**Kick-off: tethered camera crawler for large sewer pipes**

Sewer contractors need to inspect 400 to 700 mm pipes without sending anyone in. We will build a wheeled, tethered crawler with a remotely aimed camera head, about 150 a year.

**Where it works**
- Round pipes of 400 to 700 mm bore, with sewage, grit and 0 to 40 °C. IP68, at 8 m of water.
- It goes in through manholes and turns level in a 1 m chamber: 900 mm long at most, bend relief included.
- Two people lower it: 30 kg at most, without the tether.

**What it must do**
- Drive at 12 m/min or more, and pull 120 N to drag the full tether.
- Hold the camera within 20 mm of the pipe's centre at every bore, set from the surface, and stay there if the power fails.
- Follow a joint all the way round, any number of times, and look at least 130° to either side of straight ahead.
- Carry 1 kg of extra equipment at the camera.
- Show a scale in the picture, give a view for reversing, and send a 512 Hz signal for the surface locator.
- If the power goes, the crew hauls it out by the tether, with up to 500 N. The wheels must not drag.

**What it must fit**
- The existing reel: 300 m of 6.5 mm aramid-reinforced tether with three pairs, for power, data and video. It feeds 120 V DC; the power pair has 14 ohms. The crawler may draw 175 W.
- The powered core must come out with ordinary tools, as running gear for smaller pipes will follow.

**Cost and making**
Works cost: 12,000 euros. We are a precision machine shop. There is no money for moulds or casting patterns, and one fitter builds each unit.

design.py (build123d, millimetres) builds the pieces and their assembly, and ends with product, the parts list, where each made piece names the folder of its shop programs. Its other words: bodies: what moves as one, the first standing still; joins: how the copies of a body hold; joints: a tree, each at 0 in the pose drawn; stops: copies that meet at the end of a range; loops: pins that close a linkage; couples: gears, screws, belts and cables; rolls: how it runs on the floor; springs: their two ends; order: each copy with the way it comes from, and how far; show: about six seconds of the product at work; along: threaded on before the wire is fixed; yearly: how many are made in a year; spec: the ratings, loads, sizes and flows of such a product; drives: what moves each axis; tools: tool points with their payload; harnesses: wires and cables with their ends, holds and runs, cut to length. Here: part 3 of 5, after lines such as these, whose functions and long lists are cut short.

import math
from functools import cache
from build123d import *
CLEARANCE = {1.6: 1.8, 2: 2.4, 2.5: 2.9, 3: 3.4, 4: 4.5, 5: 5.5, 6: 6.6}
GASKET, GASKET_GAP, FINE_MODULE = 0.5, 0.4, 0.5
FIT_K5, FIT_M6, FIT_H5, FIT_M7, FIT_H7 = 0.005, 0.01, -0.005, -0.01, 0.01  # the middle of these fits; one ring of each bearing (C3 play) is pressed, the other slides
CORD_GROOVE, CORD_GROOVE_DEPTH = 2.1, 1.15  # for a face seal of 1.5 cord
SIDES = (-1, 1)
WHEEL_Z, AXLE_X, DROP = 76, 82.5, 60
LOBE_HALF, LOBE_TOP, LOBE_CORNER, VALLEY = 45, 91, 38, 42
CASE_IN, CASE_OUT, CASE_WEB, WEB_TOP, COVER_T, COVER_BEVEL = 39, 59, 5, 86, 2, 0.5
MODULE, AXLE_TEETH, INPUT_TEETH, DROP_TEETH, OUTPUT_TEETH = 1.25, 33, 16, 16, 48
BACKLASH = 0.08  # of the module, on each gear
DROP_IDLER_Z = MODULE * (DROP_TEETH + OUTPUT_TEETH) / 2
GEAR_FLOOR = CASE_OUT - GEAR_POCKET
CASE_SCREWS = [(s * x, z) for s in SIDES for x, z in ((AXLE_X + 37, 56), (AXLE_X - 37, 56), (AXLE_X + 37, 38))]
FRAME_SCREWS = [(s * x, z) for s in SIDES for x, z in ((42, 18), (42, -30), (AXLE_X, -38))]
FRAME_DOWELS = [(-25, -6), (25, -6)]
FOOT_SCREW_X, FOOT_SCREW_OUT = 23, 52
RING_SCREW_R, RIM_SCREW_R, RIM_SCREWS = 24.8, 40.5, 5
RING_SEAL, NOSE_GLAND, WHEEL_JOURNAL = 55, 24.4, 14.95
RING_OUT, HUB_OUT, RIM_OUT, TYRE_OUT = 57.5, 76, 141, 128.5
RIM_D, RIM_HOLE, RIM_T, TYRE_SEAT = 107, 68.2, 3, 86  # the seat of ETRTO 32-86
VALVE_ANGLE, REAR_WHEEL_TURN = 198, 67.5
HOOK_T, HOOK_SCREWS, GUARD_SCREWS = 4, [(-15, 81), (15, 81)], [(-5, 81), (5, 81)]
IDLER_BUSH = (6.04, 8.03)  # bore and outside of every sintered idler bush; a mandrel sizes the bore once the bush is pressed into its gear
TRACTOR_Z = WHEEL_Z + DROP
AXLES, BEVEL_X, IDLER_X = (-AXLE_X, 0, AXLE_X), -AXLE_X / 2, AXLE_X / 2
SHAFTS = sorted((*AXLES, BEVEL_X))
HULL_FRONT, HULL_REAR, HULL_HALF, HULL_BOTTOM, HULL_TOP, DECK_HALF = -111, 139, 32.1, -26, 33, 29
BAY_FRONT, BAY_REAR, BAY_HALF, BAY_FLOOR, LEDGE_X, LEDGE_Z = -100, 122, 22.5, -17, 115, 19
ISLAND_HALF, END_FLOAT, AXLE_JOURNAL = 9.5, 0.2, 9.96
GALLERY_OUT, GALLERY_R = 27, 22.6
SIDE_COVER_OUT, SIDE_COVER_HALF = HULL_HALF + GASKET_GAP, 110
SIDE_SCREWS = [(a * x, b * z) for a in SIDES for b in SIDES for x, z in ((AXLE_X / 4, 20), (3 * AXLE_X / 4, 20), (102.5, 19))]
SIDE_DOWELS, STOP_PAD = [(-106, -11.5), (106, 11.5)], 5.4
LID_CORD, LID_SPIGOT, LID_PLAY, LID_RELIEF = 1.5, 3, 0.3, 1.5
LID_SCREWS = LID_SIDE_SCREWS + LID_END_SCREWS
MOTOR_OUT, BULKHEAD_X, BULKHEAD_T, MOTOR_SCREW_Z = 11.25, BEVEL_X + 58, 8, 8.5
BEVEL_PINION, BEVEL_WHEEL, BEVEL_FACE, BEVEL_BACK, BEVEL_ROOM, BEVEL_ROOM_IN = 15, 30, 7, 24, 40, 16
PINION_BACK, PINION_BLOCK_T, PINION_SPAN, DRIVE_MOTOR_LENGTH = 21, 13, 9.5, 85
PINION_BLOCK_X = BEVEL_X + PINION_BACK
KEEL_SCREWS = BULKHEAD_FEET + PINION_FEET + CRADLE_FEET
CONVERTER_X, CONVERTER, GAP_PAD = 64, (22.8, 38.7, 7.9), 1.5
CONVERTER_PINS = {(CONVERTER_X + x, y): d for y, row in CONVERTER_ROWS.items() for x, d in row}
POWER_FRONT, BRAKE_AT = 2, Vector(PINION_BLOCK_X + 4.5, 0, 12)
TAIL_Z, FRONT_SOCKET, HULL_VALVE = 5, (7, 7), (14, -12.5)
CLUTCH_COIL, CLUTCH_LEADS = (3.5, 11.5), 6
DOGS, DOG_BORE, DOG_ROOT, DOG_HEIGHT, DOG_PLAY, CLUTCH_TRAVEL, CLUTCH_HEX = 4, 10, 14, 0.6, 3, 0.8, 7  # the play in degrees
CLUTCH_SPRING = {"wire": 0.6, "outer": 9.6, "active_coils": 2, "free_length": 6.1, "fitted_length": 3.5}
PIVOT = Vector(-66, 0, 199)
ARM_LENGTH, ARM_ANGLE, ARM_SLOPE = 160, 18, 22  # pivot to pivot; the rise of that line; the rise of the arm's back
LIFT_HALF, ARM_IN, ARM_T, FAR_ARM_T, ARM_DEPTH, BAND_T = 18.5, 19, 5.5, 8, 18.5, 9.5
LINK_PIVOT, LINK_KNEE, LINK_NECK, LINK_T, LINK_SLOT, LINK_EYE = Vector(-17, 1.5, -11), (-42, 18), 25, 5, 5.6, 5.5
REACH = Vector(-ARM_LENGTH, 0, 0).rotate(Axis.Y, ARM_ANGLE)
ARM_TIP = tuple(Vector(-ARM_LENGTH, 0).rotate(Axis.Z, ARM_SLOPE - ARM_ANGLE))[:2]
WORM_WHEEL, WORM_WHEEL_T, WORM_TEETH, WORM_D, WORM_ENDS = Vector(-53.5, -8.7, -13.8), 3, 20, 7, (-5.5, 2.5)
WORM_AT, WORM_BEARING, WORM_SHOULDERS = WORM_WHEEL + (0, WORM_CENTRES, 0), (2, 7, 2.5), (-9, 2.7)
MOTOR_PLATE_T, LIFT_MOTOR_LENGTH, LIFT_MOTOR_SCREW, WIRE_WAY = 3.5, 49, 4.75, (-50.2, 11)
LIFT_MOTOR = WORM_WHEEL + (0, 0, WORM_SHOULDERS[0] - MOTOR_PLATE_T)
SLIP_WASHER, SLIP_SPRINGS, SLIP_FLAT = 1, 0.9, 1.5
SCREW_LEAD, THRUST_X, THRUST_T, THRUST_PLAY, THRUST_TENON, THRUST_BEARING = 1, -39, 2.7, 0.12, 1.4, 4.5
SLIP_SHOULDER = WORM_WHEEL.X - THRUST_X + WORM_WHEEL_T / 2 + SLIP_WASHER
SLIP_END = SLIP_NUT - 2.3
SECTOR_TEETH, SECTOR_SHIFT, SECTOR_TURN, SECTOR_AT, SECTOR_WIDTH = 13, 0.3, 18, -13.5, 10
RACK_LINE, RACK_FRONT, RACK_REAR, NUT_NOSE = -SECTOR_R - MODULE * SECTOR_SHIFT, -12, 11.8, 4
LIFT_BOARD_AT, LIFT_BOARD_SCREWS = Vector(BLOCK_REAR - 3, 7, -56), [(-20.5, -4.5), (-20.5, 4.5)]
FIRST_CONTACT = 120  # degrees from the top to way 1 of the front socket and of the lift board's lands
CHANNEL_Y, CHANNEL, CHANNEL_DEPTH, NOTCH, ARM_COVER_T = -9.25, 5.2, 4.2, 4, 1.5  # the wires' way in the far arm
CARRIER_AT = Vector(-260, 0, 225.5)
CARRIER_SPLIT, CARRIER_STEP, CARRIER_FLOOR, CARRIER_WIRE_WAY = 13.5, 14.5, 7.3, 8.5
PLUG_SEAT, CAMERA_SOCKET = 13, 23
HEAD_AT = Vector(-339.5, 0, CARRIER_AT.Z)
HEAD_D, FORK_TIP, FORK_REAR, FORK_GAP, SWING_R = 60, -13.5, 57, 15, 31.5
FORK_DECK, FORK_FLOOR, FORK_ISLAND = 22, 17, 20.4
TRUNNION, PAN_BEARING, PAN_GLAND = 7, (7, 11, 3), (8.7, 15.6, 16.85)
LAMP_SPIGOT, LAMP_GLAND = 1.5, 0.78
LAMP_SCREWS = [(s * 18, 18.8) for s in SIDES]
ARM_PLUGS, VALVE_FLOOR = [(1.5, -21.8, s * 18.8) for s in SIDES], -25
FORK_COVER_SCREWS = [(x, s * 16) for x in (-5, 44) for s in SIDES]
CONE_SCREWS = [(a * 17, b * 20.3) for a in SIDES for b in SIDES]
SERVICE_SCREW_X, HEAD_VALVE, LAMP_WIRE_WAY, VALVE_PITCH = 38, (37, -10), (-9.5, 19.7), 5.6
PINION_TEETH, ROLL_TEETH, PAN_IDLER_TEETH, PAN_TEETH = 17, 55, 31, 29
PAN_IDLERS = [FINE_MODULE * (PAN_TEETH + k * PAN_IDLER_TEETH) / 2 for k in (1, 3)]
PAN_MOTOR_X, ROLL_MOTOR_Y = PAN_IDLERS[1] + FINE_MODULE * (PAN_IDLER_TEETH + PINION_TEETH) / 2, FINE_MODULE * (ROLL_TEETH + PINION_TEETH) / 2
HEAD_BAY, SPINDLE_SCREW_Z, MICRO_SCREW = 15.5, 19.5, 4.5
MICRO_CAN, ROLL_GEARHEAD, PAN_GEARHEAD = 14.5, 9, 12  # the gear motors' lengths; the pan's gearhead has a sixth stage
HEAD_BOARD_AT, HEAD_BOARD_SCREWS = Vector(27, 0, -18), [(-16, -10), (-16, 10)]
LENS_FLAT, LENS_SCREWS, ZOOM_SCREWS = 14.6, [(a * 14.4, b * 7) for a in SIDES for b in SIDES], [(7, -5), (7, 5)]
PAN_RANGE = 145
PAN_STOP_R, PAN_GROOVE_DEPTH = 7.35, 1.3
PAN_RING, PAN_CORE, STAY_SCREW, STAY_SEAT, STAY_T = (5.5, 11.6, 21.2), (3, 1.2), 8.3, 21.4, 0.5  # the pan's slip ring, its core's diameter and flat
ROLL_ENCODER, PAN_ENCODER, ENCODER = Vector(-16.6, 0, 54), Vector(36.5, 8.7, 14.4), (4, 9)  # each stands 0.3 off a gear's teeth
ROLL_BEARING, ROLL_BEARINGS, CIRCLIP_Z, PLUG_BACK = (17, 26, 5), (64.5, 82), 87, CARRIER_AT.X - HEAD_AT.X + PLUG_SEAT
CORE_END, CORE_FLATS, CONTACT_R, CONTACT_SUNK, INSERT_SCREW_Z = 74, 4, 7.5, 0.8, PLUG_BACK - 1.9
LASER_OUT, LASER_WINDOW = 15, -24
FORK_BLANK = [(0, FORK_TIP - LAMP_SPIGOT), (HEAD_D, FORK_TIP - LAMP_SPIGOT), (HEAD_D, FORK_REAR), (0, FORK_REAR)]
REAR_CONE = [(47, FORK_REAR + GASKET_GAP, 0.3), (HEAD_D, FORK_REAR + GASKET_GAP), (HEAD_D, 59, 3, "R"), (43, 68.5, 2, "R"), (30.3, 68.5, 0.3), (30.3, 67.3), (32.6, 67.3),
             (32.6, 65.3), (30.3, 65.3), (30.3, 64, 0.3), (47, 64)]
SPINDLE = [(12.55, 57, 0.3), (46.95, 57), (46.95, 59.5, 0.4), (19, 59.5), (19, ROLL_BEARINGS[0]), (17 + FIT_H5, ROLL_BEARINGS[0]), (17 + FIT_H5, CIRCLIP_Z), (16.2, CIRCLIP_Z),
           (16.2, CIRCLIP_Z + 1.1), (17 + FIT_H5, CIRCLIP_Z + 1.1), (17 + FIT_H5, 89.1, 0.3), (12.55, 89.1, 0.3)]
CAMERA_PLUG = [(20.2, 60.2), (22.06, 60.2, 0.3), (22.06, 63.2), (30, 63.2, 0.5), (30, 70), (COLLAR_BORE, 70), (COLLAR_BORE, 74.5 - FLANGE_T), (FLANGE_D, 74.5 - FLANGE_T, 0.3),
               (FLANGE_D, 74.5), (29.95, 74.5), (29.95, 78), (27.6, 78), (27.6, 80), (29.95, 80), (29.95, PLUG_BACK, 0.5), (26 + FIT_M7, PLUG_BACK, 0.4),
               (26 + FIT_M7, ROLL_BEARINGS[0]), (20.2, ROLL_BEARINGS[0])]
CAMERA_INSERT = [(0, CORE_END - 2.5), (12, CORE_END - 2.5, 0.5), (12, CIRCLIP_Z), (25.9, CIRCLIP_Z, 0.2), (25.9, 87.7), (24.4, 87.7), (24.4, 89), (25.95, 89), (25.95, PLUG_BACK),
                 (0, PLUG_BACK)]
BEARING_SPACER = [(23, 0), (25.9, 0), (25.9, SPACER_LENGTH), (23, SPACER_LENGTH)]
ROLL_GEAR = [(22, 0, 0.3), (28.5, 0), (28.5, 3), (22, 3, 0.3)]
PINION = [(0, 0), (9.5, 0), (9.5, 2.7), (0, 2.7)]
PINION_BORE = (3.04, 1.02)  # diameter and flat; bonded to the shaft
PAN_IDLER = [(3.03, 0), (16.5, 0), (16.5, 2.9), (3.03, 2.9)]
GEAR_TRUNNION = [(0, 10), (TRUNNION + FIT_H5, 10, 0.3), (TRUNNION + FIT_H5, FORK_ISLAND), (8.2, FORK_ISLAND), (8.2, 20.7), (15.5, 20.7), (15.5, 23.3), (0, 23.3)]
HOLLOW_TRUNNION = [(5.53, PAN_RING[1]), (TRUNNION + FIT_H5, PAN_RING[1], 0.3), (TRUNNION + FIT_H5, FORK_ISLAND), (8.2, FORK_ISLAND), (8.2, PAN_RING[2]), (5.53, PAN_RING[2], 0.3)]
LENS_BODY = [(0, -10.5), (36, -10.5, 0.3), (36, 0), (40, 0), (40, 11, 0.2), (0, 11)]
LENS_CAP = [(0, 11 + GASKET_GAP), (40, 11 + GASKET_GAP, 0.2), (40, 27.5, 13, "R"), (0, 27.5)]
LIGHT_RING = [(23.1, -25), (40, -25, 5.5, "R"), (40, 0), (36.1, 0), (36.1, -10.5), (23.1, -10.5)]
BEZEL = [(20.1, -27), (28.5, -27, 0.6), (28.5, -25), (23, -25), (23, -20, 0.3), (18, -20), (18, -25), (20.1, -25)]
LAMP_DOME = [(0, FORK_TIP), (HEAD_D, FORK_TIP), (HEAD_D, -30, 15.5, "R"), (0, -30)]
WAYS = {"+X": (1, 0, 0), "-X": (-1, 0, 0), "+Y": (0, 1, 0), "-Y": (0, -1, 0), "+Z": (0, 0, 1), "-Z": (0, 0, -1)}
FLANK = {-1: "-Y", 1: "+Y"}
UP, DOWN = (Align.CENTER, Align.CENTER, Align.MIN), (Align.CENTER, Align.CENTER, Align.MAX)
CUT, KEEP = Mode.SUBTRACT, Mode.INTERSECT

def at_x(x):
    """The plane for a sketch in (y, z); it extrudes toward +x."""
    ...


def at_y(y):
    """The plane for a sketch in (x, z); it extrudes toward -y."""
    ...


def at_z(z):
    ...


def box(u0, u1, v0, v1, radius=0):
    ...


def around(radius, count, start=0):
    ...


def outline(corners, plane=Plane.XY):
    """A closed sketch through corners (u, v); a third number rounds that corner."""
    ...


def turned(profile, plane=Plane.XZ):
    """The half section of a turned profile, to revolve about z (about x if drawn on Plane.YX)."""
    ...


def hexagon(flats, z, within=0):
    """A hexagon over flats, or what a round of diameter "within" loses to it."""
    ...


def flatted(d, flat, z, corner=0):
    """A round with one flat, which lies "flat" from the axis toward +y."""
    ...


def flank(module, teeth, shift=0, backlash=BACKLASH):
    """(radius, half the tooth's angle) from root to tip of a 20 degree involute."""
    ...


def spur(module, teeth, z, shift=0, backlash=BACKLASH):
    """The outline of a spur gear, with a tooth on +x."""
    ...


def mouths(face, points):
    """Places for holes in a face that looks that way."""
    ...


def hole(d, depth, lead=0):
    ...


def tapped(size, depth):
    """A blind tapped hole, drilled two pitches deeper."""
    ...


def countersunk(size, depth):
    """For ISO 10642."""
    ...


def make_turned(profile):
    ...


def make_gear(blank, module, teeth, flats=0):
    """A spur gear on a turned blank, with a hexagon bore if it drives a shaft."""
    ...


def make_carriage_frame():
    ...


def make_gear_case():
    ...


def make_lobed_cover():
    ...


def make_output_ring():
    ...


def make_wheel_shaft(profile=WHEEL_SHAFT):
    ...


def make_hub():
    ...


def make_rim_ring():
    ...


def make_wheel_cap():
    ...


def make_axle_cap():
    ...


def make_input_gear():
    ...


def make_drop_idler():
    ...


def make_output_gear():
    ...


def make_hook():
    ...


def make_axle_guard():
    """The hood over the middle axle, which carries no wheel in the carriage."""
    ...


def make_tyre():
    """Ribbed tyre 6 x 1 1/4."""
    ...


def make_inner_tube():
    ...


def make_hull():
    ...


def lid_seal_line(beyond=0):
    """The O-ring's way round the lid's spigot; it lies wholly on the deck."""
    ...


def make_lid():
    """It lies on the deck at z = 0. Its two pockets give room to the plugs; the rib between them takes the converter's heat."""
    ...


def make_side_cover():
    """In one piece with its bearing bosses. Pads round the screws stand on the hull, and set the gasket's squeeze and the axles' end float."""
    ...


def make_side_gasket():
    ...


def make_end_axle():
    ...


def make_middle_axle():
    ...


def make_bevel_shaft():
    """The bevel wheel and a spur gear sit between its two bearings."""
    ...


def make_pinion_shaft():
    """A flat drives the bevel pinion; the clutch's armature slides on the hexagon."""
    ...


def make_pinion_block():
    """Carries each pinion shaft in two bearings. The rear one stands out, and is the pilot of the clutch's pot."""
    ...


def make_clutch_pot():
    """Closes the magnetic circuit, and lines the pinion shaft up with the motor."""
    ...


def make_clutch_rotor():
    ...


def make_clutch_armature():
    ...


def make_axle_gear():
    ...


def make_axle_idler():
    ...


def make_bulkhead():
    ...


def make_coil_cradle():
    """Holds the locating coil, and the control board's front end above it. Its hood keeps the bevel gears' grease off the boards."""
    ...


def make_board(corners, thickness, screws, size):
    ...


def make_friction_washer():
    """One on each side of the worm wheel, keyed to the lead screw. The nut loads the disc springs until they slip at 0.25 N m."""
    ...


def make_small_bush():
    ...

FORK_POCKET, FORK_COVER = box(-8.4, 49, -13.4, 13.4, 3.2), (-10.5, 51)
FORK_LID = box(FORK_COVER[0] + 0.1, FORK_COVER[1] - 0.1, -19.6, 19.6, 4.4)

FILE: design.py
def make_fork():
    with BuildPart() as fork:
        revolve(turned(FORK_BLANK, Plane.YX), Axis.X)
        split(bisect_by=at_x(FORK_TIP))
        for turn in (0, 180):  # the lamp caps' spigots, each with an O-ring round it
            extrude(lamp_room(at_x(FORK_TIP), LAMP_GLAND).rotate(Axis.X, turn), -LAMP_SPIGOT)
        extrude(outline(box(-20, 24, -31, 31)), FORK_GAP, both=True, mode=CUT)
        extrude(outline(box(-20.6, 20.6, -FORK_GAP, FORK_GAP, 8.3), at_x(0)), SWING_R, mode=CUT)
        extrude(outline(box(-21, 24, -HEAD_BAY, HEAD_BAY, 6.5), at_x(33)), 30, mode=CUT)
        for s in SIDES:
            face = "+Z" if s > 0 else "-Z"
            for z in (-FORK_GAP, 4):  # the facets above and below the side ribs
                extrude(outline([(20, s * 26.2), (36, s * 26.2), (50, s * 30.5), (20, s * 30.5)], at_z(z)), FORK_GAP - 4, mode=CUT)
            extrude(outline(box(20, 47, s * 28, s * 36), at_z(0)), 12, both=True, mode=CUT)
            extrude(outline(box(*FORK_COVER, -20.5, 20.5, 5.3), at_z(s * FORK_DECK)), s * 10, mode=CUT)
            extrude(outline(FORK_POCKET, at_z(s * FORK_FLOOR)), s * 10, mode=CUT)
            extrude(outline(box(-9, 50 if s > 0 else 7.2, -7, 7), at_z(s * FORK_FLOOR)), s * (FORK_ISLAND - FORK_FLOOR))
            with mouths(face, [(0, 0, s * FORK_ISLAND)]):
                hole(PAN_BEARING[1] + FIT_M7, 3, lead=0.3)  # bearing MR117
                hole(9.5, 3.1)
                hole(TRUNNION + 0.2, 6)
            with mouths(face, [(0, 0, s * PAN_GLAND[2])]):
                hole(PAN_GLAND[0], PAN_GLAND[2] - PAN_GLAND[1])  # a closed groove for O-ring 7 x 1
            with mouths(face, [(*p, s * FORK_DECK) for p in FORK_COVER_SCREWS]):
                tapped(2, 4.4)
            with mouths("-X", [(FORK_TIP - LAMP_SPIGOT, s * LAMP_WIRE_WAY[0], s * LAMP_WIRE_WAY[1])]):
                hole(3, 8.5)
            with mouths("-X", [(FORK_TIP, y, s * z) for y, z in LAMP_SCREWS]):
                tapped(2, 4.8)
        extrude(outline(box(PAN_ENCODER.X - 3.5, PAN_ENCODER.X + 3.5, 6, 14), at_z(FORK_FLOOR)), FORK_ISLAND - FORK_FLOOR)
        with mouths("+Z", [(PAN_ENCODER.X, PAN_ENCODER.Y, FORK_ISLAND)]):
            hole(ENCODER[0] + 0.1, 6)
        extrude(outline(box(-3.5, 3.5, -14, -6.4), at_z(-FORK_FLOOR)), FORK_FLOOR - STAY_SEAT)
        with mouths("-Z", [(0, -STAY_SCREW, -STAY_SEAT)]):
            tapped(2, 4.2)
        with mouths("+Z", [(x, 0, FORK_ISLAND) for x in PAN_IDLERS]):
            hole(2.98, 4)
        with mouths("-Z", [(-PAN_STOP_R, 0, -FORK_ISLAND)]):
            hole(2.03, 6)
        with mouths("+Z", [(PAN_MOTOR_X, 0, FORK_ISLAND)]):
            hole(4.1, 6)
        with mouths("+Z", [(PAN_MOTOR_X, s * MICRO_SCREW, FORK_ISLAND) for s in SIDES]):
            hole(3.2, FORK_ISLAND - HEAD_BAY - 2)
            hole(CLEARANCE[1.6], 6)
        with mouths("+Z", [(45, LAMP_WIRE_WAY[0], FORK_FLOOR)]):
            hole(5, 3)
        extrude(outline(box(37, 49, -13.4, 13.4, 3.2), at_z(-FORK_FLOOR)), 3, mode=CUT)  # the pan motor's way in, and the wires' window to the head board
        extrude(outline(box(15.3, 20.7, -11, 11, 1.6), at_z(-FORK_FLOOR)), 1, mode=CUT)  # clears the lamp wires' solder joints
        with Locations([(HEAD_BOARD_AT.X + x - 2.5, y, -FORK_FLOOR) for x, y in HEAD_BOARD_SCREWS]):
            Box(10, 7, 1, align=DOWN)
        with mouths("-Z", [(HEAD_BOARD_AT.X + x, y, HEAD_BOARD_AT.Z) for x, y in HEAD_BOARD_SCREWS]):
            hole(2, 3)  # tapped M2
        with mouths("+X", [(FORK_REAR, *p) for p in CONE_SCREWS]):
            tapped(2, 4.4)
        with mouths("+X", [(FORK_REAR, 0, s * SPINDLE_SCREW_Z) for s in SIDES]):
            tapped(2.5, 4.4)
        with BuildSketch(at_y(VALVE_FLOOR)):
            with Locations((HEAD_VALVE[0] - VALVE_PITCH / 2, HEAD_VALVE[1])):
                SlotCenterToCenter(VALVE_PITCH, 7.3)
        extrude(amount=5, mode=CUT)
        with mouths("-Y", [(HEAD_VALVE[0], VALVE_FLOOR, HEAD_VALVE[1])]):
            hole(3, 6)  # tapped M3
        with mouths("-Y", [(HEAD_VALVE[0] - VALVE_PITCH, VALVE_FLOOR, HEAD_VALVE[1]), (SERVICE_SCREW_X, -28, 0)]):
            tapped(2, 3.2)
        with mouths("+Y", ARM_PLUGS):
            hole(4.5, 5)
        with mouths("-Y", ARM_PLUGS):
            tapped(4, 5.2)  # blind
    return fork.part


def make_fork_cover(pocket, depth):
    with BuildPart() as cover:
        revolve(turned(FORK_BLANK, Plane.YX), Axis.X)
        extrude(outline(FORK_LID, at_z(FORK_DECK + GASKET_GAP)), 10, mode=KEEP)
        extrude(outline(pocket, at_z(FORK_DECK)), depth, mode=CUT)
        with mouths("+Z", [(*p, HEAD_D / 2) for p in FORK_COVER_SCREWS]):
            hole(4.2, 6.5)
            hole(CLEARANCE[2], 8)
    return cover.part


def make_gear_cover():
    return make_fork_cover(box(-8.4, 49, -11, 11, 3.2), 1.7)


def make_wire_cover():
    with BuildPart() as cover:
        add(make_fork_cover(box(-7, 49, -10.5, 10.5, 3.2), 4.6))
        extrude(outline(box(14, 40, -12.5, 12.5, 3.2), at_z(FORK_DECK)), 1.6, mode=CUT)
    return cover.part


def make_fork_gasket():
    with BuildPart() as gasket:
        extrude(outline(FORK_LID), GASKET)
        extrude(outline(FORK_POCKET), GASKET, mode=CUT)
        with mouths("+Z", [(*p, GASKET) for p in FORK_COVER_SCREWS]):
            hole(2.2, GASKET)
    return gasket.part


def make_service_cover():
    with BuildPart() as cover:
        extrude(outline(box(-8.5, 6.5, -4, 4, 0.5)), 1.5)
        with mouths("+Z", [(0, 0, 1.5)]):
            countersunk(2, 1.5)
    return cover.part


def make_valve_plate():
    with BuildPart() as plate:
        with BuildSketch():
            with Locations((-VALVE_PITCH / 2, 0)):
                SlotCenterToCenter(VALVE_PITCH, 7)
        extrude(amount=1.5)
        with mouths("+Z", [(0, 0, 1.5)]):
            hole(4.2, 1.5)
        with mouths("+Z", [(-VALVE_PITCH, 0, 1.5)]):
            countersunk(2, 1.5)
    return plate.part


def lamp_room(plane, gap):
    with BuildSketch(plane) as sketch:
        Circle(27.7 - gap)
        add(outline(box(gap - 14, 14 - gap, 16.8 + gap, 30)), mode=KEEP)
        fillet(sketch.vertices(), 3.2 - gap)
    return sketch.sketch


def make_lamp_cap():
    with BuildPart() as cap:
        revolve(turned(LAMP_DOME), Axis.Z)
        split(bisect_by=Plane((0, FORK_GAP, 0), z_dir=(0, 1, 0)))
        extrude(lamp_room(at_z(FORK_TIP), 0), -6.2, mode=CUT)
        chamfer(cap.faces().sort_by(Axis.Z)[-1].inner_wires()[0].edges(), 0.3)
        with BuildSketch(at_z(FORK_TIP - 4)):
            with Locations([(x + math.copysign(5, x), y) for x, y in LAMP_SCREWS]):
                SlotCenterToCenter(10, 5.3)
        extrude(amount=-13, mode=CUT)
        with mouths("-Z", [(*p, FORK_TIP - 4) for p in LAMP_SCREWS]):
            hole(3.1, 4)  # a steel sleeve takes the screw's load
    return cap.part


def make_lamp_board():
    with BuildPart() as board:
        extrude(lamp_room(Plane.XY, 0.2), 1)
    return board.part


def make_head_board():
    return make_board(box(-19, 14, -13, 13, 1), 1, HEAD_BOARD_SCREWS, 2)


def make_rear_cone():
    with BuildPart() as cone:
        revolve(turned(REAR_CONE), Axis.Z)
        with mouths("+Z", [(*p, 68.5) for p in CONE_SCREWS]):
            hole(4.2, 9)
            hole(CLEARANCE[2], 12)
    return cone.part


def make_cone_gasket():
    with BuildPart() as gasket:
        Cylinder(HEAD_D / 2 - 0.2, GASKET, align=UP)
        Cylinder(23.7, GASKET, align=UP, mode=CUT)
        with mouths("+Z", [(*p, GASKET) for p in CONE_SCREWS]):
            hole(2.2, GASKET)
    return gasket.part

def make_spindle():
    with BuildPart() as spindle:
        revolve(turned(SPINDLE), Axis.Z)
        with mouths("+Z", [(0, s * SPINDLE_SCREW_Z, 59.5) for s in SIDES]):
            countersunk(2.5, 2.5)
        with mouths("+Z", [(ROLL_MOTOR_Y, 0, 59.5)]):
            hole(4.1, 2.5)
        with mouths("+Z", [(ROLL_MOTOR_Y, s * MICRO_SCREW, 59.5) for s in SIDES]):
            hole(3.2, 1.3)
            hole(CLEARANCE[1.6], 2.5)
        with mouths("+Z", [(ROLL_ENCODER.X, 0, 59.5)]):
            hole(ENCODER[0] + 0.1, 2.5)
    return spindle.part


def make_camera_plug():
    with BuildPart() as plug:
        revolve(turned(CAMERA_PLUG), Axis.Z)  # two bearings 6803, O-ring 27 x 1.5
        extrude(outline(box(-1.03, 1.03, 10, 16), at_z(PLUG_BACK)), -2.6, mode=CUT)  # the carrier's key enters here
        for face, s in zip(("-X", "+X"), SIDES):
            with mouths(face, [(s * 15, 0, INSERT_SCREW_Z)]):
                hole(2, 3)  # tapped M2
    return plug.part


def make_camera_insert():
    """Closes the head, and its fork holds the slip ring's core still. The core's leads pass between the prongs and through the contact board, and are soldered from outside.
    With these unsoldered and two set screws out, it draws out and bares the circlip."""
    half = CORE_FLATS / 2 + 0.05
    with BuildPart() as insert:
        revolve(turned(CAMERA_INSERT), Axis.Z)  # O-ring 24 x 1
        with BuildSketch(at_z(CIRCLIP_Z)):
            Circle(11.2)
            Circle(6, mode=CUT)
        extrude(amount=2.4, mode=CUT)
        with mouths("+Z", [(0, 0, PLUG_BACK)]):
            hole(20, CONTACT_SUNK + 1)
        extrude(outline(box(-1.8, 1.8, -5, 5, 1.6), at_z(PLUG_BACK)), -9, mode=CUT)
        extrude(outline(box(-half, half, 65, CIRCLIP_Z - 1, 1.6), at_y(0)), 7, both=True, mode=CUT)
        for face, s in zip(("-X", "+X"), SIDES):
            with mouths(face, [(s * 13, 0, INSERT_SCREW_Z)]):
                hole(2.1, 1.2)
    return insert.part


def make_contact_board():
    with BuildPart() as board:
        Cylinder(9.9, 1, align=UP)
    return board.part


def make_pan_stay():
    """Holds the core of the pan's slip ring still, and lets it float."""
    with BuildPart() as stay:
        with BuildSketch():
            with Locations((0, STAY_SCREW / 2)):
                SlotCenterToCenter(STAY_SCREW, 5, rotation=90)
        extrude(amount=STAY_T)
        extrude(flatted(PAN_CORE[0] + 0.2, PAN_CORE[1] + 0.1, 0), STAY_T, mode=CUT)
        with Locations((0, STAY_SCREW)):
            Hole(CLEARANCE[2] / 2)
    return stay.part


def make_bearing_spacer():
    return make_turned(BEARING_SPACER)


def make_roll_gear():
    return make_gear(ROLL_GEAR, FINE_MODULE, ROLL_TEETH)


def make_pan_idler():
    return make_gear(PAN_IDLER, FINE_MODULE, PAN_IDLER_TEETH)


def make_pinion():
    with BuildPart() as pinion:
        add(make_gear(PINION, FINE_MODULE, PINION_TEETH))
        extrude(flatted(*PINION_BORE, 0), 3, mode=CUT)
    return pinion.part


def make_gear_trunnion():
    with BuildPart() as trunnion:
        revolve(turned(GEAR_TRUNNION), Axis.Z)
        extrude(spur(FINE_MODULE, PAN_TEETH, 0), 30, dir=(0, 0, 1), mode=KEEP)
    return trunnion.part


def make_hollow_trunnion():
    return make_turned(HOLLOW_TRUNNION)


LENS_FLATS, LENS_ROOM = box(-25, 25, -LENS_FLAT, LENS_FLAT), box(-11.5, 11.5, -11.6, 9.5, 3.2)


def make_lens_body():
    """Built along z, which is the line of sight reversed; y is up."""
    with BuildPart() as body:
        revolve(turned(LENS_BODY), Axis.Z)
        extrude(outline(LENS_FLATS), 30, both=True, mode=KEEP)
        extrude(outline(LENS_ROOM), 30, both=True, mode=CUT)
        for s in SIDES:
            with mouths(FLANK[s], [(0, s * LENS_FLAT, 0)]):
                hole(TRUNNION - 0.03, 6, lead=0.3)
        with BuildSketch(at_y(-LENS_FLAT)):  # the pan stop runs in this groove
            with BuildLine(mode=Mode.PRIVATE):
                swing = CenterArc((0, 0), PAN_STOP_R, -90 - PAN_RANGE, 2 * PAN_RANGE)
            SlotArc(swing, 2.6)
        extrude(amount=-PAN_GROOVE_DEPTH, mode=CUT)
        with mouths("+Y", [(x, LENS_FLAT, z) for z, x in ZOOM_SCREWS]):
            countersunk(2, 6)
        with mouths("+Z", [(*p, 11) for p in LENS_SCREWS]):
            tapped(2, 5)
        with mouths("-Z", [(s * LASER_OUT, 0, LENS_BODY[0][1]) for s in SIDES]):
            hole(3.6, 1.2)  # clears the laser's solder joints
    return body.part


def make_lens_cap():
    with BuildPart() as cap:
        revolve(turned(LENS_CAP), Axis.Z)
        extrude(outline(LENS_FLATS), 30, mode=KEEP)
        extrude(outline(LENS_ROOM), 22, mode=CUT)
        with mouths("+Z", [(*p, LENS_CAP[-1][1]) for p in LENS_SCREWS]):
            hole(4.2, LENS_CAP[-1][1] - 15)
            hole(CLEARANCE[2], 17)
    return cap.part


def make_lens_gasket():
    with BuildPart() as gasket:
        Cylinder(19.8, GASKET, align=UP)
        extrude(outline(box(-25, 25, 0.2 - LENS_FLAT, LENS_FLAT - 0.2)), GASKET, mode=KEEP)
        extrude(outline(LENS_ROOM), GASKET, mode=CUT)
        with mouths("+Z", [(*p, GASKET) for p in LENS_SCREWS]):
            hole(2.2, GASKET)
    return gasket.part


def ring_room(plane, gap):
    with BuildSketch(plane) as sketch:
        Circle(17.5 - gap)
        Rectangle(40, 26 - 2 * gap, mode=KEEP)
        fillet(sketch.vertices().filter_by(lambda v: abs(v.Y) > 1), 3.2)
    return sketch.sketch


def make_light_ring():
    with BuildPart() as ring:
        revolve(turned(LIGHT_RING), Axis.Z)
        extrude(outline(LENS_FLATS), -30, mode=KEEP)
        extrude(ring_room(at_z(-10.5), 0), -4, mode=CUT)
        with mouths("+Z", [(s * LASER_OUT, 0, -14.5) for s in SIDES]):
            hole(3.4, 2.5)  # holds the laser parallel to the line of sight
        with mouths("+Z", [(s * LASER_OUT, 0, LASER_WINDOW) for s in SIDES]):
            hole(2.5, 2)  # a flat window, so that the beam leaves straight
    return ring.part


def make_ring_board():
    with BuildPart() as board:
        extrude(ring_room(Plane.XY, 0.2), 1)
        Cylinder(8.3, 1, align=UP, mode=CUT)
    return board.part


def make_bezel():
    return make_turned(BEZEL)


# ---------------------------------------------------------------- bought parts
@cache
def make_screw(standard, size, length):
    """Socket screws: ISO 4762 cap, ISO 7380 button and ISO 10642 countersunk."""
    head = {4762: {1.6: 3, 2: 3.8, 2.5: 4.5, 3: 5.5, 4: 7, 5: 8.5}.get(size), 7380: 1.9 * size, 10642: 2.24 * size}[standard]
    top = {4762: size, 7380: 0.55 * size, 10642: 0}[standard]
    crown = {4762: [(size, 0), (head, 0), (head, top, 0.1 * size)], 10642: [(size, -0.62 * size), (head, 0)],
             7380: [(size, 0), (head, 0), (head, 0.15 * top), (0.8 * head, 0.68 * top), (0.45 * head, top)]}[standard]
    key = {1.6: 1.5, 2: 1.5, 2.5: 2, 3: 2.5, 4: 3, 5: 4}[size] if standard == 4762 else {2: 1.3, 2.5: 1.5, 3: 2, 4: 2.5, 5: 3, 6: 4}[size]
    with BuildPart() as screw:
        revolve(turned([(0, -length), (size, -length, 0.1 * size), *crown, (0, top)]), Axis.Z)
        extrude(hexagon(key, top), -0.44 * size, mode=CUT)
    return screw.part


@cache
def make_sleeve(bore, outside, width):
    """Washers, shims, plain bushes and discs."""
    return make_turned([(bore, 0), (outside, 0), (outside, width), (bore, width)])


def make_spring(wire, outer, fitted_length, **_):
    return make_sleeve(outer - 2 * wire, outer, fitted_length)


@cache
def make_dowel(d, length):
    return make_turned([(0, 0), (d, 0, 0.1 * d), (d, length, 0.1 * d), (0, length)])


@cache
def make_inner_ring(bore, outside, width):
    return make_sleeve(bore, bore + 0.32 * (outside - bore), width)


@cache
def make_outer_ring(bore, outside, width):
    """With the balls and the sunk shields."""
    inside, land = bore + 0.38 * (outside - bore), bore + 0.72 * (outside - bore)
    return make_turned([(inside, 0.2), (land, 0.2), (land, 0), (outside, 0, 0.3), (outside, width, 0.3), (land, width), (land, width - 0.2), (inside, width - 0.2)])


@cache
def make_o_ring(bore, cord):
    with BuildPart() as ring:
        Torus((bore + cord) / 2, cord / 2)
    return ring.part


def make_laid_o_ring(line, cord):
    way = line.wire()
    with BuildPart() as ring:
        with BuildSketch(Plane(way @ 0, z_dir=way % 0)):
            Circle(cord / 2)
        sweep(path=way)
    return ring.part


@cache
def make_lip_seal(bore, outside, width):
    """Open toward +z: pressure from that side closes the lip."""
    return make_turned([(bore + 1, 0), (outside, 0, 0.3), (outside, width), (outside - 2, width), (outside - 2, 1), (bore + 2, 1), (bore + 2, width), (bore, width), (bore, width - 1)])


def make_bevel(teeth, mate, hub, hub_from, hub_to, bore):
    """A straight bevel gear with a flat in its bore. The cone's apex is the origin."""
    cone, reach = math.atan2(teeth, mate), MODULE * math.hypot(teeth, mate) / 2
    toe, virtual = 1 - BEVEL_FACE / reach, teeth / math.cos(cone)
    heel = lambda height, across=0: MODULE * Vector(teeth / 2 + height * math.cos(cone), across, mate / 2 - height * math.sin(cone))
    rim = [(2 * p.X, p.Z) for p in (heel(-1.6) * toe, heel(0.9) * toe, heel(0.9), heel(-1.6))]
    gap = [(r * math.cos(math.pi / virtual - a) - virtual / 2, r * math.sin(math.pi / virtual - a)) for r, a in flank(1, virtual)]
    corners = [heel(h, w) for h, w in gap] + [heel(h, -w) for h, w in reversed(gap)]
    cutter = Solid.make_loft([Wire.make_polygon([p * k for p in corners]) for k in (toe - 0.05, 1.05)], ruled=True)
    front = [(0, hub_from), (hub, hub_from), (hub, rim[0][1])] if hub_from is not None else [(0, rim[0][1])]
    with BuildPart() as bevel:
        revolve(turned([*front, *rim, (rim[3][0], hub_to), (0, hub_to)]), Axis.Z)
        with PolarLocations(0, teeth, 180 / teeth if teeth > mate else 0):
            add(cutter, mode=CUT)
        extrude(flatted(bore, bore / 2 - 1, -5), 30, mode=CUT)
        if hub_from is not None:
            with mouths("+Y", [(0, hub / 2, hub_from + 2.5)]):
                hole(3, hub / 2)  # tapped M3
    return bevel.part


@cache
def make_set_screw(size, length=4):
    with BuildPart() as screw:
        revolve(turned([(0, -length), (size, -length, 0.12 * size), (size, 0), (0, 0)]), Axis.Z)
        extrude(hexagon(size / 2, 0), -0.4 * size, mode=CUT)
    return screw.part


def make_drive_motor():
    """Its face is z = 0, and its shaft points to +z."""
    with BuildPart() as motor:
        revolve(turned([(0, -DRIVE_MOTOR_LENGTH), (22, -DRIVE_MOTOR_LENGTH, 0.5), (22, -37), (21, -36.5), (22, -36), (22, 0), (9.97, 0), (9.97, 2), (6.1, 2), (6.1, -6),
                        (0, -6)]), Axis.Z)
        with mouths("+Z", [(0, s * MOTOR_SCREW_Z, 0) for s in SIDES]):
            hole(2.5, 5)
    return motor.part


def make_flat_shaft(d, flat, start, flat_from, end):
    with BuildPart() as shaft:
        revolve(turned([(0, start), (d, start), (d, end, 0.3), (0, end)]), Axis.Z)
        extrude(outline(box(-d, d, flat, d), at_z(flat_from)), end, mode=CUT)
    return shaft.part


def make_converter():
    length, width, height = CONVERTER
    with BuildPart() as converter:
        with Locations((CONVERTER_X, 0)):
            Box(length, width, height, align=UP)
        for pin, d in CONVERTER_PINS.items():
            with Locations(pin):
                Box(d - 0.5, 0.4, 3.5, align=DOWN)
    return converter.part


def make_brake_resistor():
    """TO-220; the origin lies under the hole in its tab."""
    with BuildPart() as resistor:
        extrude(outline(box(-2.8, 12.2, -5.1, 5.1)), 1.3)
        extrude(outline(box(3.4, 12.2, -5.1, 5.1)), 4.5)
        Hole(1.8)
    return resistor.part


def make_lift_motor():
    """Its face is z = 0. The leads leave by the side of its encoder."""
    with BuildPart() as motor:
        revolve(turned([(0, -LIFT_MOTOR_LENGTH), (13, -LIFT_MOTOR_LENGTH, 0.5), (13, 0), (5.97, 0), (5.97, 1), (3.1, 1), (3.1, -3), (0, -3)]), Axis.Z)
        with mouths("+Z", [(0, s * LIFT_MOTOR_SCREW, 0) for s in SIDES]):
            hole(1.6, 3)
    return motor.part


def make_worm():
    """Right-handed, with one start; its lead angle of 4.1 degrees locks it. The wheel's axis lies at z = 0."""
    lead, radius, (low, high) = math.pi * FINE_MODULE, WORM_D / 2, WORM_ENDS
    gap = [(radius + FINE_MODULE * k, lead / 4 + FINE_MODULE * (BACKLASH / 2 + k * math.tan(math.radians(20)))) for k in (-1.25, 1.2)]
    groove = sweep(outline(gap + [(r, -z) for r, z in reversed(gap)], Plane.XZ), Helix(lead, lead, radius), is_frenet=True)
    with BuildPart() as worm:
        revolve(turned([(3, low), (WORM_D + 2 * FINE_MODULE, low), (WORM_D + 2 * FINE_MODULE, high), (3, high)]).rotate(Axis.Z, 90), Axis.Z)
        for turn in range(math.floor(low / lead) - 1, math.ceil(high / lead) + 1):
            add(Pos(0, 0, turn * lead) * groove, mode=CUT)
    return worm.part


def make_worm_wheel():
    """The slight helix of its teeth is left out"""
    tips = FINE_MODULE * (WORM_TEETH + 2)
    return make_gear([(4.03, 0), (tips, 0), (tips, WORM_WHEEL_T), (4.03, WORM_WHEEL_T)], FINE_MODULE, WORM_TEETH)


def make_slip_nut():
    with BuildPart() as nut:
        extrude(hexagon(7, 0), 2)
        Hole(2)
    return nut.part


def make_lead_screw():
    """A ball screw with its thrust collar, and a flatted end for the slip clutch; z counts back from the middle of the thrust plate."""
    collar = THRUST_T / 2 + THRUST_BEARING
    with BuildPart() as screw:
        revolve(turned([(0, SLIP_END), (4, SLIP_END, 0.3), (4, SLIP_SHOULDER), (5.3, SLIP_SHOULDER), (5.3, -8.8), (6, -8.8), (6, collar), (10, collar), (10, collar + 1), (6, collar + 1),
                        (6, 36, 0.5), (0, 36)]), Axis.Z)
        extrude(outline(box(-3, 3, SLIP_FLAT, 3), at_z(SLIP_END)), SLIP_SHOULDER - SLIP_END, mode=CUT)
    return screw.part


def make_ball_nut():
    return make_turned([(6, -11), (12, -11, 0.3), (12, 0), (10, 0), (10, NUT_NOSE, 0.5), (6, NUT_NOSE)])


def make_micro_motor(gearhead):
    with BuildPart() as motor:
        Box(10, 12, gearhead, align=DOWN)
        with BuildSketch(at_z(-gearhead)):
            Circle(6)
            Rectangle(10, 12, mode=KEEP)
        extrude(amount=-MICRO_CAN)
        Cylinder(2, 0.7, align=UP)
        with mouths("+Z", [(0, 0, 0.7)]):
            hole(3.1, 3.7)
        with mouths("+Z", [(0, s * MICRO_SCREW, 0) for s in SIDES]):
            hole(1.6, 3)
    return motor.part


def make_fill_valve():
    with BuildPart() as valve:
        extrude(hexagon(8, 0), 2)
        revolve(turned([(0, -5), (5, -5, 0.4), (5, 2), (6, 2), (6, 5, 0.5), (0, 5)]), Axis.Z)
    return valve.part


def make_eye_bolt():
    with BuildPart() as bolt:
        revolve(turned([(0, -12), (3, -12, 0.3), (3, 0), (6, 0), (6, 1.2), (0, 1.2)]), Axis.Z)
        with Locations(Plane((0, 0, 4.2), z_dir=(0, 1, 0))):
            Torus(2.6, 1.3)
    return bolt.part


@cache
def make_wire_clip(bundle):
    with BuildPart() as clip:
        Box(4, 5, 2.6 + bundle / 2, align=UP)
        with Locations(Plane((0, 0, 2), z_dir=(1, 0, 0))):
            Cylinder(bundle / 2 + 0.1, 4, mode=CUT)
        extrude(outline(box(-2, 2, -0.3, 0.3), at_z(2)), 2, mode=CUT)
    return clip.part


def make_circlip():
    with BuildPart() as clip:
        add(make_sleeve(16.2, 19.8, 1))
        extrude(outline(box(0, 10, -1, 1)), 1, mode=CUT)
    return clip.part


def make_ring_core():
    with BuildPart() as core:
        revolve(turned([(0, 62), (5, 62), (5, CORE_END), (0, CORE_END)]), Axis.Z)
        for s in SIDES:
            extrude(outline(box(s * CORE_FLATS / 2, s * 3, -3, 3), at_z(CORE_END)), -2.8, mode=CUT)
    return core.part


def make_camera_socket():
    with BuildPart() as socket:
        Cylinder(CAMERA_SOCKET / 2 - 0.025, 4, align=UP)
        with PolarLocations(CONTACT_R, 6):
            Cylinder(0.5, CONTACT_SUNK, align=DOWN)
    return socket.part


def make_zoom_block():
    with BuildPart() as zoom:
        extrude(outline(box(-8.2, 8.2, -7, 9.5, 1), at_z(-9)), 21)
        revolve(turned([(0, -23), (13, -23), (13, -24), (16, -24), (16, -9), (0, -9)]), Axis.Z)
        with mouths("+Y", [(x, 9.5, z) for z, x in ZOOM_SCREWS]):
            hole(2, 4)
    return zoom.part


# ---------------------------------------------------------------- places
def facing(face, *point, x=None):
    """A place at the point, with the piece's z that way."""
    return Plane(Vector(*point), x_dir=x and WAYS[x], z_dir=WAYS[face]).location


def beside(s, x, z, out, turn=0):
    """On side s, with the piece's z outward and its y up; z counts from the wheel axles."""
    return Plane((x, s * out, WHEEL_Z + z), x_dir=(-s, 0, 0), z_dir=(0, s, 0)).location * Rot(0, 0, turn)


def aft(*point):
    """The piece's z toward the tail, its y up."""
    return facing("+X", *point, x="+Y")


def fore(*point):
    return facing("-X", *point, x="-Y")


def near(*point):
    """The piece's z toward the near side, its y up."""
    return facing("-Y", *point, x="+X")


def on_wheels(out):
    return [beside(s, x, 0, out, REAR_WHEEL_TURN * (x > 0)) for s, x in CORNERS]


def on_corners(z, out):
    return [beside(s, x, z, out) for s, x in CORNERS]


def on_axles(stations, out):
    return [beside(s, x, DROP, out) for s in SIDES for x in stations]


CORNERS = [(s, x) for s in SIDES for x in (-AXLE_X, AXLE_X)]
TRACTOR, LIFT, CARRIER_PLACE, HEAD = Pos(0, 0, TRACTOR_Z), Pos(PIVOT), Pos(CARRIER_AT), Pos(HEAD_AT)
LID, TAIL, BARREL = TRACTOR * Pos(0, 0, HULL_TOP), TRACTOR * aft(HULL_REAR, 0, TAIL_Z), HEAD * aft(0, 0, 0)
NEAR_ARM, FAR_ARM = (LIFT * near(0, s * ARM_IN, 0) * Rot(0, 0, -ARM_SLOPE) for s in SIDES)
SHAFT = LIFT * facing("+Y", 0, 0, 0, x="-Z") * Rot(0, 0, -SECTOR_TURN)
PIN = FAR_ARM * facing("-Z", *ARM_TIP, ARM_IN, x="-Y")
DRIVES = [TRACTOR * fore(BULKHEAD_X, s * MOTOR_OUT, 0) for s in SIDES]
DRIVE_SHAFTS = [place * Rot(0, 0, turn) for place, turn in zip(DRIVES, (0, 180))]
PINIONS = [place * Pos(0, 0, BULKHEAD_X - BEVEL_X) * Rot(180, 0, 0) for place in DRIVE_SHAFTS]
PINION_BEARINGS = [place * Pos(0, 0, PINION_BACK + z) for place in PINIONS for z in (0, PINION_SPAN)]
SIDE_COVERS = [beside(s, 0, DROP, SIDE_COVER_OUT, turn) for s, turn in zip(SIDES, (0, 180))]
LEAD_SCREW = LIFT * aft(THRUST_X, WORM_WHEEL.Y, WORM_WHEEL.Z)
THRUST_FACES = [LEAD_SCREW * Rot(turn, 0, 0) * Pos(0, 0, THRUST_T / 2) for turn in (0, 180)]
WORM, LIFT_DRIVE = (LIFT * Pos(p) * Rot(0, 0, -90) for p in (WORM_AT, LIFT_MOTOR))
WORM_BEARINGS = [WORM * Pos(0, 0, z) for z in (WORM_SHOULDERS[0] - WORM_BEARING[2], WORM_SHOULDERS[1])]
LIFT_BOARD = LIFT * facing("-X", LIFT_BOARD_AT, x="+Z")
FRONT_CUPS = TRACTOR * facing("-X", HULL_FRONT + 12, *FRONT_SOCKET, x="+Z") * Rot(0, 0, FIRST_CONTACT)
HEAD_BOARD = HEAD * facing("-Z", HEAD_BOARD_AT, x="+X")
PAN_MOTOR, ROLL_MOTOR = HEAD * Pos(PAN_MOTOR_X, 0, HEAD_BAY), BARREL * Pos(ROLL_MOTOR_Y, 0, FORK_REAR)
FINE_PINIONS = [place * Pos(0, 0, z) for place, z in ((ROLL_MOTOR, 3.4), (PAN_MOTOR, FORK_ISLAND + 0.2 - HEAD_BAY), (LIFT_DRIVE, MOTOR_PLATE_T + 0.3), (WORM, WORM_SHOULDERS[0] + 0.3))]
ENCODERS = [BARREL * Pos(ROLL_ENCODER), HEAD * Pos(PAN_ENCODER)]
FORK_ARMS = [HEAD, HEAD * Rot(180, 0, 0)]
SMALL_PIVOTS = [LIFT * near(0, -LIFT_HALF, 0), *[LIFT * Pos(REACH) * facing(FLANK[s], 0, s * LIFT_HALF, 0) for s in SIDES]]
WIRE_CLIPS = [LIFT * facing("-Z", -36, 10.25, -5.5, x="+X"), *[FAR_ARM * facing("-Z", x, CHANNEL_Y, CHANNEL_DEPTH - FAR_ARM_T, x="-X") for x in (-25, -135)],
              CARRIER_PLACE * facing("+Y", 27, CARRIER_FLOOR, 0.5, x="-X")]
LAMP_FIXINGS = [place * fore(FORK_TIP, *p) for place in FORK_ARMS for p in LAMP_SCREWS]
LINK_PINS = [PIVOT + LINK_PIVOT, PIVOT + LINK_PIVOT + REACH]

if __name__ == "__main__":
    cover, ring, shaft, hub, rim = make_lobed_cover(), make_output_ring(), make_wheel_shaft(), make_hub(), make_rim_ring()
    tyre, tube, wheel_cap, axle_cap, hook = make_tyre(), make_inner_tube(), make_wheel_cap(), make_axle_cap(), make_hook()
    input_gear, drop_idler, output_gear, axle_gear, axle_idler = make_input_gear(), make_drop_idler(), make_output_gear(), make_axle_gear(), make_axle_idler()
    side_cover, side_gasket, end_axle, middle_axle = make_side_cover(), make_side_gasket(), make_end_axle(), make_middle_axle()
    bevel_shaft, pinion_shaft = make_bevel_shaft(), make_pinion_shaft()
    bevel_wheel, bevel_pinion = make_bevel(BEVEL_WHEEL, BEVEL_PINION, 15, -1.25, BEVEL_BACK - MOTOR_OUT, 8), make_bevel(BEVEL_PINION, BEVEL_WHEEL, 0, None, PINION_BACK, 6)
    drive_motor, drive_shaft = make_drive_motor(), make_flat_shaft(6, 2, -6, 8, 19)
    clutch_pot, clutch_rotor, armature, friction_washer = make_clutch_pot(), make_clutch_rotor(), make_clutch_armature(), make_friction_washer()
    pinion, pan_idler = make_pinion(), make_pan_idler()
    small_bush, valve, fork_gasket, lamp_cap, lamp_board = make_small_bush(), make_fill_valve(), make_fork_gasket(), make_lamp_cap(), make_lamp_board()
    gear_case, guard = make_gear_case(), make_axle_guard()
    lamp_seal = make_laid_o_ring(lamp_room(at_x(FORK_TIP - 0.9), LAMP_GLAND / 2), 1)
    assembly = Compound(children=[
        Pos(0, 0, WHEEL_Z) * make_carriage_frame(),  # Carriage frame-1
        *[beside(s, 0, 0, CASE_IN) * gear_case for s in SIDES],  # Gear case
        *[p * make_o_ring(22, 1.5) for p in on_corners(DROP, CASE_IN + 1)],  # Nose O-ring
        *[Pos(a * FOOT_SCREW_X, s * FOOT_SCREW_OUT, WHEEL_Z + VALLEY) * make_screw(4762, 5, 20) for s in SIDES for a in SIDES],  # Foot screw
        *[beside(s, 0, 0, CASE_OUT) * cover for s in SIDES],  # Lobed cover
        *[beside(s, x, z, CASE_OUT + COVER_T) * make_screw(10642, 3, 8) for s in SIDES for x, z in CASE_SCREWS + FRAME_SCREWS],  # Cover screw
        *[beside(s, x, z, CASE_OUT - 8) * make_dowel(4, 10) for s in SIDES for x, z in FRAME_DOWELS],  # Cover dowel
        *[near(0, y, WHEEL_Z) * hook for y in (HOOK_T - CASE_IN, CASE_IN)],  # Hook
        *[beside(s, x, z, CASE_IN + CASE_WEB) * make_sleeve(4.3, 9, 0.8) for s in SIDES for x, z in HOOK_SCREWS],  # Hook washer
        *[beside(s, x, z, CASE_IN + CASE_WEB + 0.8) * make_screw(7380, 4, 10) for s in SIDES for x, z in HOOK_SCREWS],  # Hook screw
        *[beside(s, 0, 0, CASE_IN + CASE_WEB) * guard for s in SIDES],  # Axle guard
        *[beside(s, x, z, CASE_IN + CASE_WEB + 1.5) * make_screw(7380, 3, 10) for s in SIDES for x, z in GUARD_SCREWS],  # Guard screw
        *[p * input_gear for p in on_corners(DROP, GEAR_FLOOR + 1)],  # Input gear
        *[p * axle_cap for p in on_corners(DROP, GEAR_FLOOR + 9)],  # Axle cap
        *[p * make_screw(10642, 4, 10) for p in on_corners(DROP, GEAR_FLOOR + 11.6)],  # Axle screw
        *[p * make_dowel(6, 20) for p in on_corners(DROP_IDLER_Z, CASE_IN)],  # Drop pin
        *[p * Rot(0, 0, 180 / DROP_TEETH) * drop_idler for p in on_corners(DROP_IDLER_Z, GEAR_FLOOR + 0.2)],  # Drop idler
        *[p * make_sleeve(*IDLER_BUSH, 10) for p in on_corners(DROP_IDLER_Z, GEAR_FLOOR + 1)],  # Drop bush
        *[beside(s, x, 0, GEAR_FLOOR, REAR_WHEEL_TURN % 60 * (x > 0)) * output_gear for s, x in CORNERS],  # Output gear
        *[p * shaft for p in on_wheels(GEAR_FLOOR - 5)],  # Wheel shaft
        *[p * make_outer_ring(12, 21, 5) for p in on_corners(0, GEAR_FLOOR - 5)],  # Frame bearing outer
        *[p * make_inner_ring(12, 21, 5) for p in on_corners(0, GEAR_FLOOR - 5)],  # Frame bearing inner
        *[p * ring for p in on_corners(0, RING_OUT)],  # Output ring
        *[p * make_o_ring(RING_SEAL, 1.5) for p in on_corners(0, CASE_OUT + COVER_T + CORD_GROOVE_DEPTH / 2)],  # Output O-ring
        *[p * make_outer_ring(15, 32, 9) for p in on_corners(0, RING_OUT)],  # Wheel bearing outer
        *[p * make_inner_ring(15, 32, 9) for p in on_corners(0, RING_OUT)],  # Wheel bearing inner
        *[p * make_o_ring(15, 1.5) for p in on_corners(0, RING_OUT + 11.2)],  # Wheel O-ring
        *[p * make_lip_seal(WHEEL_JOURNAL, 24, 5) for p in on_corners(0, RING_OUT + 13)],  # Wheel seal
        *[p * facing("-Z", *q, 0) * make_screw(10642, 3, 5) for p in on_corners(0, CASE_OUT) for q in around(RING_SCREW_R, 4)],  # Ring screw
        *[p * hub for p in on_wheels(HUB_OUT)],  # Hub
        *[p * tyre for p in on_wheels(TYRE_OUT)],  # Tyre
        *[p * Rot(0, 0, VALVE_ANGLE - 180) * tube for p in on_wheels(TYRE_OUT)],  # Inner tube
        *[p * rim for p in on_wheels(RIM_OUT)],  # Rim ring
        *[p * Pos(*q) * make_screw(10642, 3, 10) for p in on_wheels(RIM_OUT + RIM_T) for q in around(RIM_SCREW_R, RIM_SCREWS, 90)],  # Rim screw
        *[p * wheel_cap for p in on_wheels(HUB_OUT + 43)],  # Wheel cap
        *[p * make_screw(10642, 6, 16) for p in on_wheels(HUB_OUT + 48)],  # Wheel screw

        TRACTOR * make_hull(),  # Hull-1
        LID * make_lid(),  # Lid-1

        TRACTOR * Pos(0, 0, HULL_TOP + CORD_GROOVE_DEPTH / 2) * make_laid_o_ring(outline(lid_seal_line()), LID_CORD),  # Lid O-ring-1
        *[TRACTOR * Pos(*p, HULL_TOP + 2) * make_screw(4762, 2.5, 6) for p in LID_SCREWS],  # Lid screw
        *[p * Pos(0, 0, -GASKET_GAP) * side_gasket for p in SIDE_COVERS],  # Side gasket
        *[p * side_cover for p in SIDE_COVERS],  # Side cover
        *[p * Pos(*q, COVER_T) * make_screw(10642, 3, 8) for p in SIDE_COVERS for q in SIDE_SCREWS],  # Side screw
        *[p * Pos(*q, COVER_T - 8) * make_dowel(3, 8) for p in SIDE_COVERS for q in SIDE_DOWELS],  # Side dowel
        *[p * make_outer_ring(10, 19, 5) for p in on_axles(SHAFTS, SIDE_COVER_OUT + 0.2)],  # Axle bearing outer
        *[p * make_inner_ring(10, 19, 5) for p in on_axles(SHAFTS, SIDE_COVER_OUT + 0.2)],  # Axle bearing inner
        *[p * make_o_ring(10, 1.5) for p in on_axles(AXLES, SIDE_COVER_OUT + 7.5)],  # Axle O-ring
        *[p * make_lip_seal(AXLE_JOURNAL, 17, 3) for p in on_axles(AXLES, SIDE_COVER_OUT + 8.5)],  # Axle seal
        *[p * make_outer_ring(8, 14, 3.5) for p in on_axles(AXLES, GALLERY_OUT - 3.5)],  # Hull bearing outer
        *[p * make_inner_ring(8, 14, 3.5) for p in on_axles(AXLES, GALLERY_OUT - 3.5)],  # Hull bearing inner
        *[p * end_axle for p in on_corners(DROP, 0)],  # End axle
        *[p * middle_axle for p in on_axles([0], 0)],  # Middle axle
        *[p * axle_gear for p in on_axles(SHAFTS, GALLERY_OUT)],  # Axle gear
        *[p * make_dowel(6, 10) for p in on_axles([IDLER_X], BAY_HALF)],  # Idler pin
        *[p * axle_idler for p in on_axles([IDLER_X], GALLERY_OUT + 0.3)],  # Axle idler
        *[p * make_sleeve(*IDLER_BUSH, 5) for p in on_axles([IDLER_X], GALLERY_OUT + 0.1)],  # Idler bush
        *[p * bevel_shaft for p in on_axles([BEVEL_X], 0)],  # Bevel shaft
        *[p * make_outer_ring(6, 15, 5) for p in on_axles([BEVEL_X], ISLAND_HALF - 5)],  # Bevel bearing outer
        *[p * make_inner_ring(6, 15, 5) for p in on_axles([BEVEL_X], ISLAND_HALF - 5)],  # Bevel bearing inner
        *[p * make_sleeve(8.1, 11, GALLERY_OUT - BEVEL_BACK) for p in on_axles([BEVEL_X], BEVEL_BACK)],  # Bevel shim
        *[p * bevel_wheel for p in on_axles([BEVEL_X], MOTOR_OUT)],  # Bevel wheel
        *[TRACTOR * Pos(BEVEL_X, s * 12.5, 7) * make_set_screw(3) for s in SIDES],  # Bevel screw
        *[p * bevel_pinion for p in PINIONS],  # Bevel pinion
        *[p * pinion_shaft for p in PINIONS],  # Pinion shaft
        *[p * make_outer_ring(10, 19, 5) for p in PINION_BEARINGS],  # Pinion bearing outer
        *[p * make_inner_ring(10, 19, 5) for p in PINION_BEARINGS],  # Pinion bearing inner
        TRACTOR * Pos(PINION_BLOCK_X, 0, 0) * make_pinion_block(),  # Pinion block-1
        TRACTOR * Pos(BULKHEAD_X, 0, 0) * make_bulkhead(),  # Bulkhead-1
        *[p * Pos(0, 0, -BULKHEAD_T) * drive_motor for p in DRIVES],  # Drive motor
        *[p * Pos(0, 0, -BULKHEAD_T) * Rot(0, 0, 180) * drive_shaft for p in DRIVE_SHAFTS],  # Drive motor shaft
        *[p * Pos(0, s * MOTOR_SCREW_Z) * make_screw(10642, 2.5, 12) for p in DRIVES for s in SIDES],  # Drive motor screw
        *[p * clutch_pot for p in DRIVES],  # Clutch pot
        *[p * Pos(0, 0, CLUTCH_COIL[0]) * make_sleeve(12.6, 18.9, CLUTCH_COIL[1] - CLUTCH_COIL[0]) for p in DRIVES],  # Clutch coil
        *[p * Rot(0, 0, 180) * clutch_rotor for p in DRIVE_SHAFTS],  # Clutch rotor
        *[p * Pos(0, 0, DOG_ROOT) * make_sleeve(6.2, 9.8, 0.5) for p in DRIVES],  # Clutch washer
        *[p * Pos(0, 0, DOG_ROOT + 0.5) * make_spring(**CLUTCH_SPRING) for p in DRIVES],  # Clutch spring
        *[p * armature for p in DRIVES],  # Clutch armature
        TRACTOR * Pos(BRAKE_AT) * make_brake_resistor(),  # Brake resistor-1
        TRACTOR * Pos(BRAKE_AT + (0, 0, 1.3)) * make_screw(7380, 3, 6),  # Resistor screw-1
        *[TRACTOR * facing("-Z", *p, HULL_BOTTOM) * make_screw(10642, 3, 16) for p in KEEL_SCREWS],  # Keel screw
        TRACTOR * make_coil_cradle(),  # Coil cradle-1
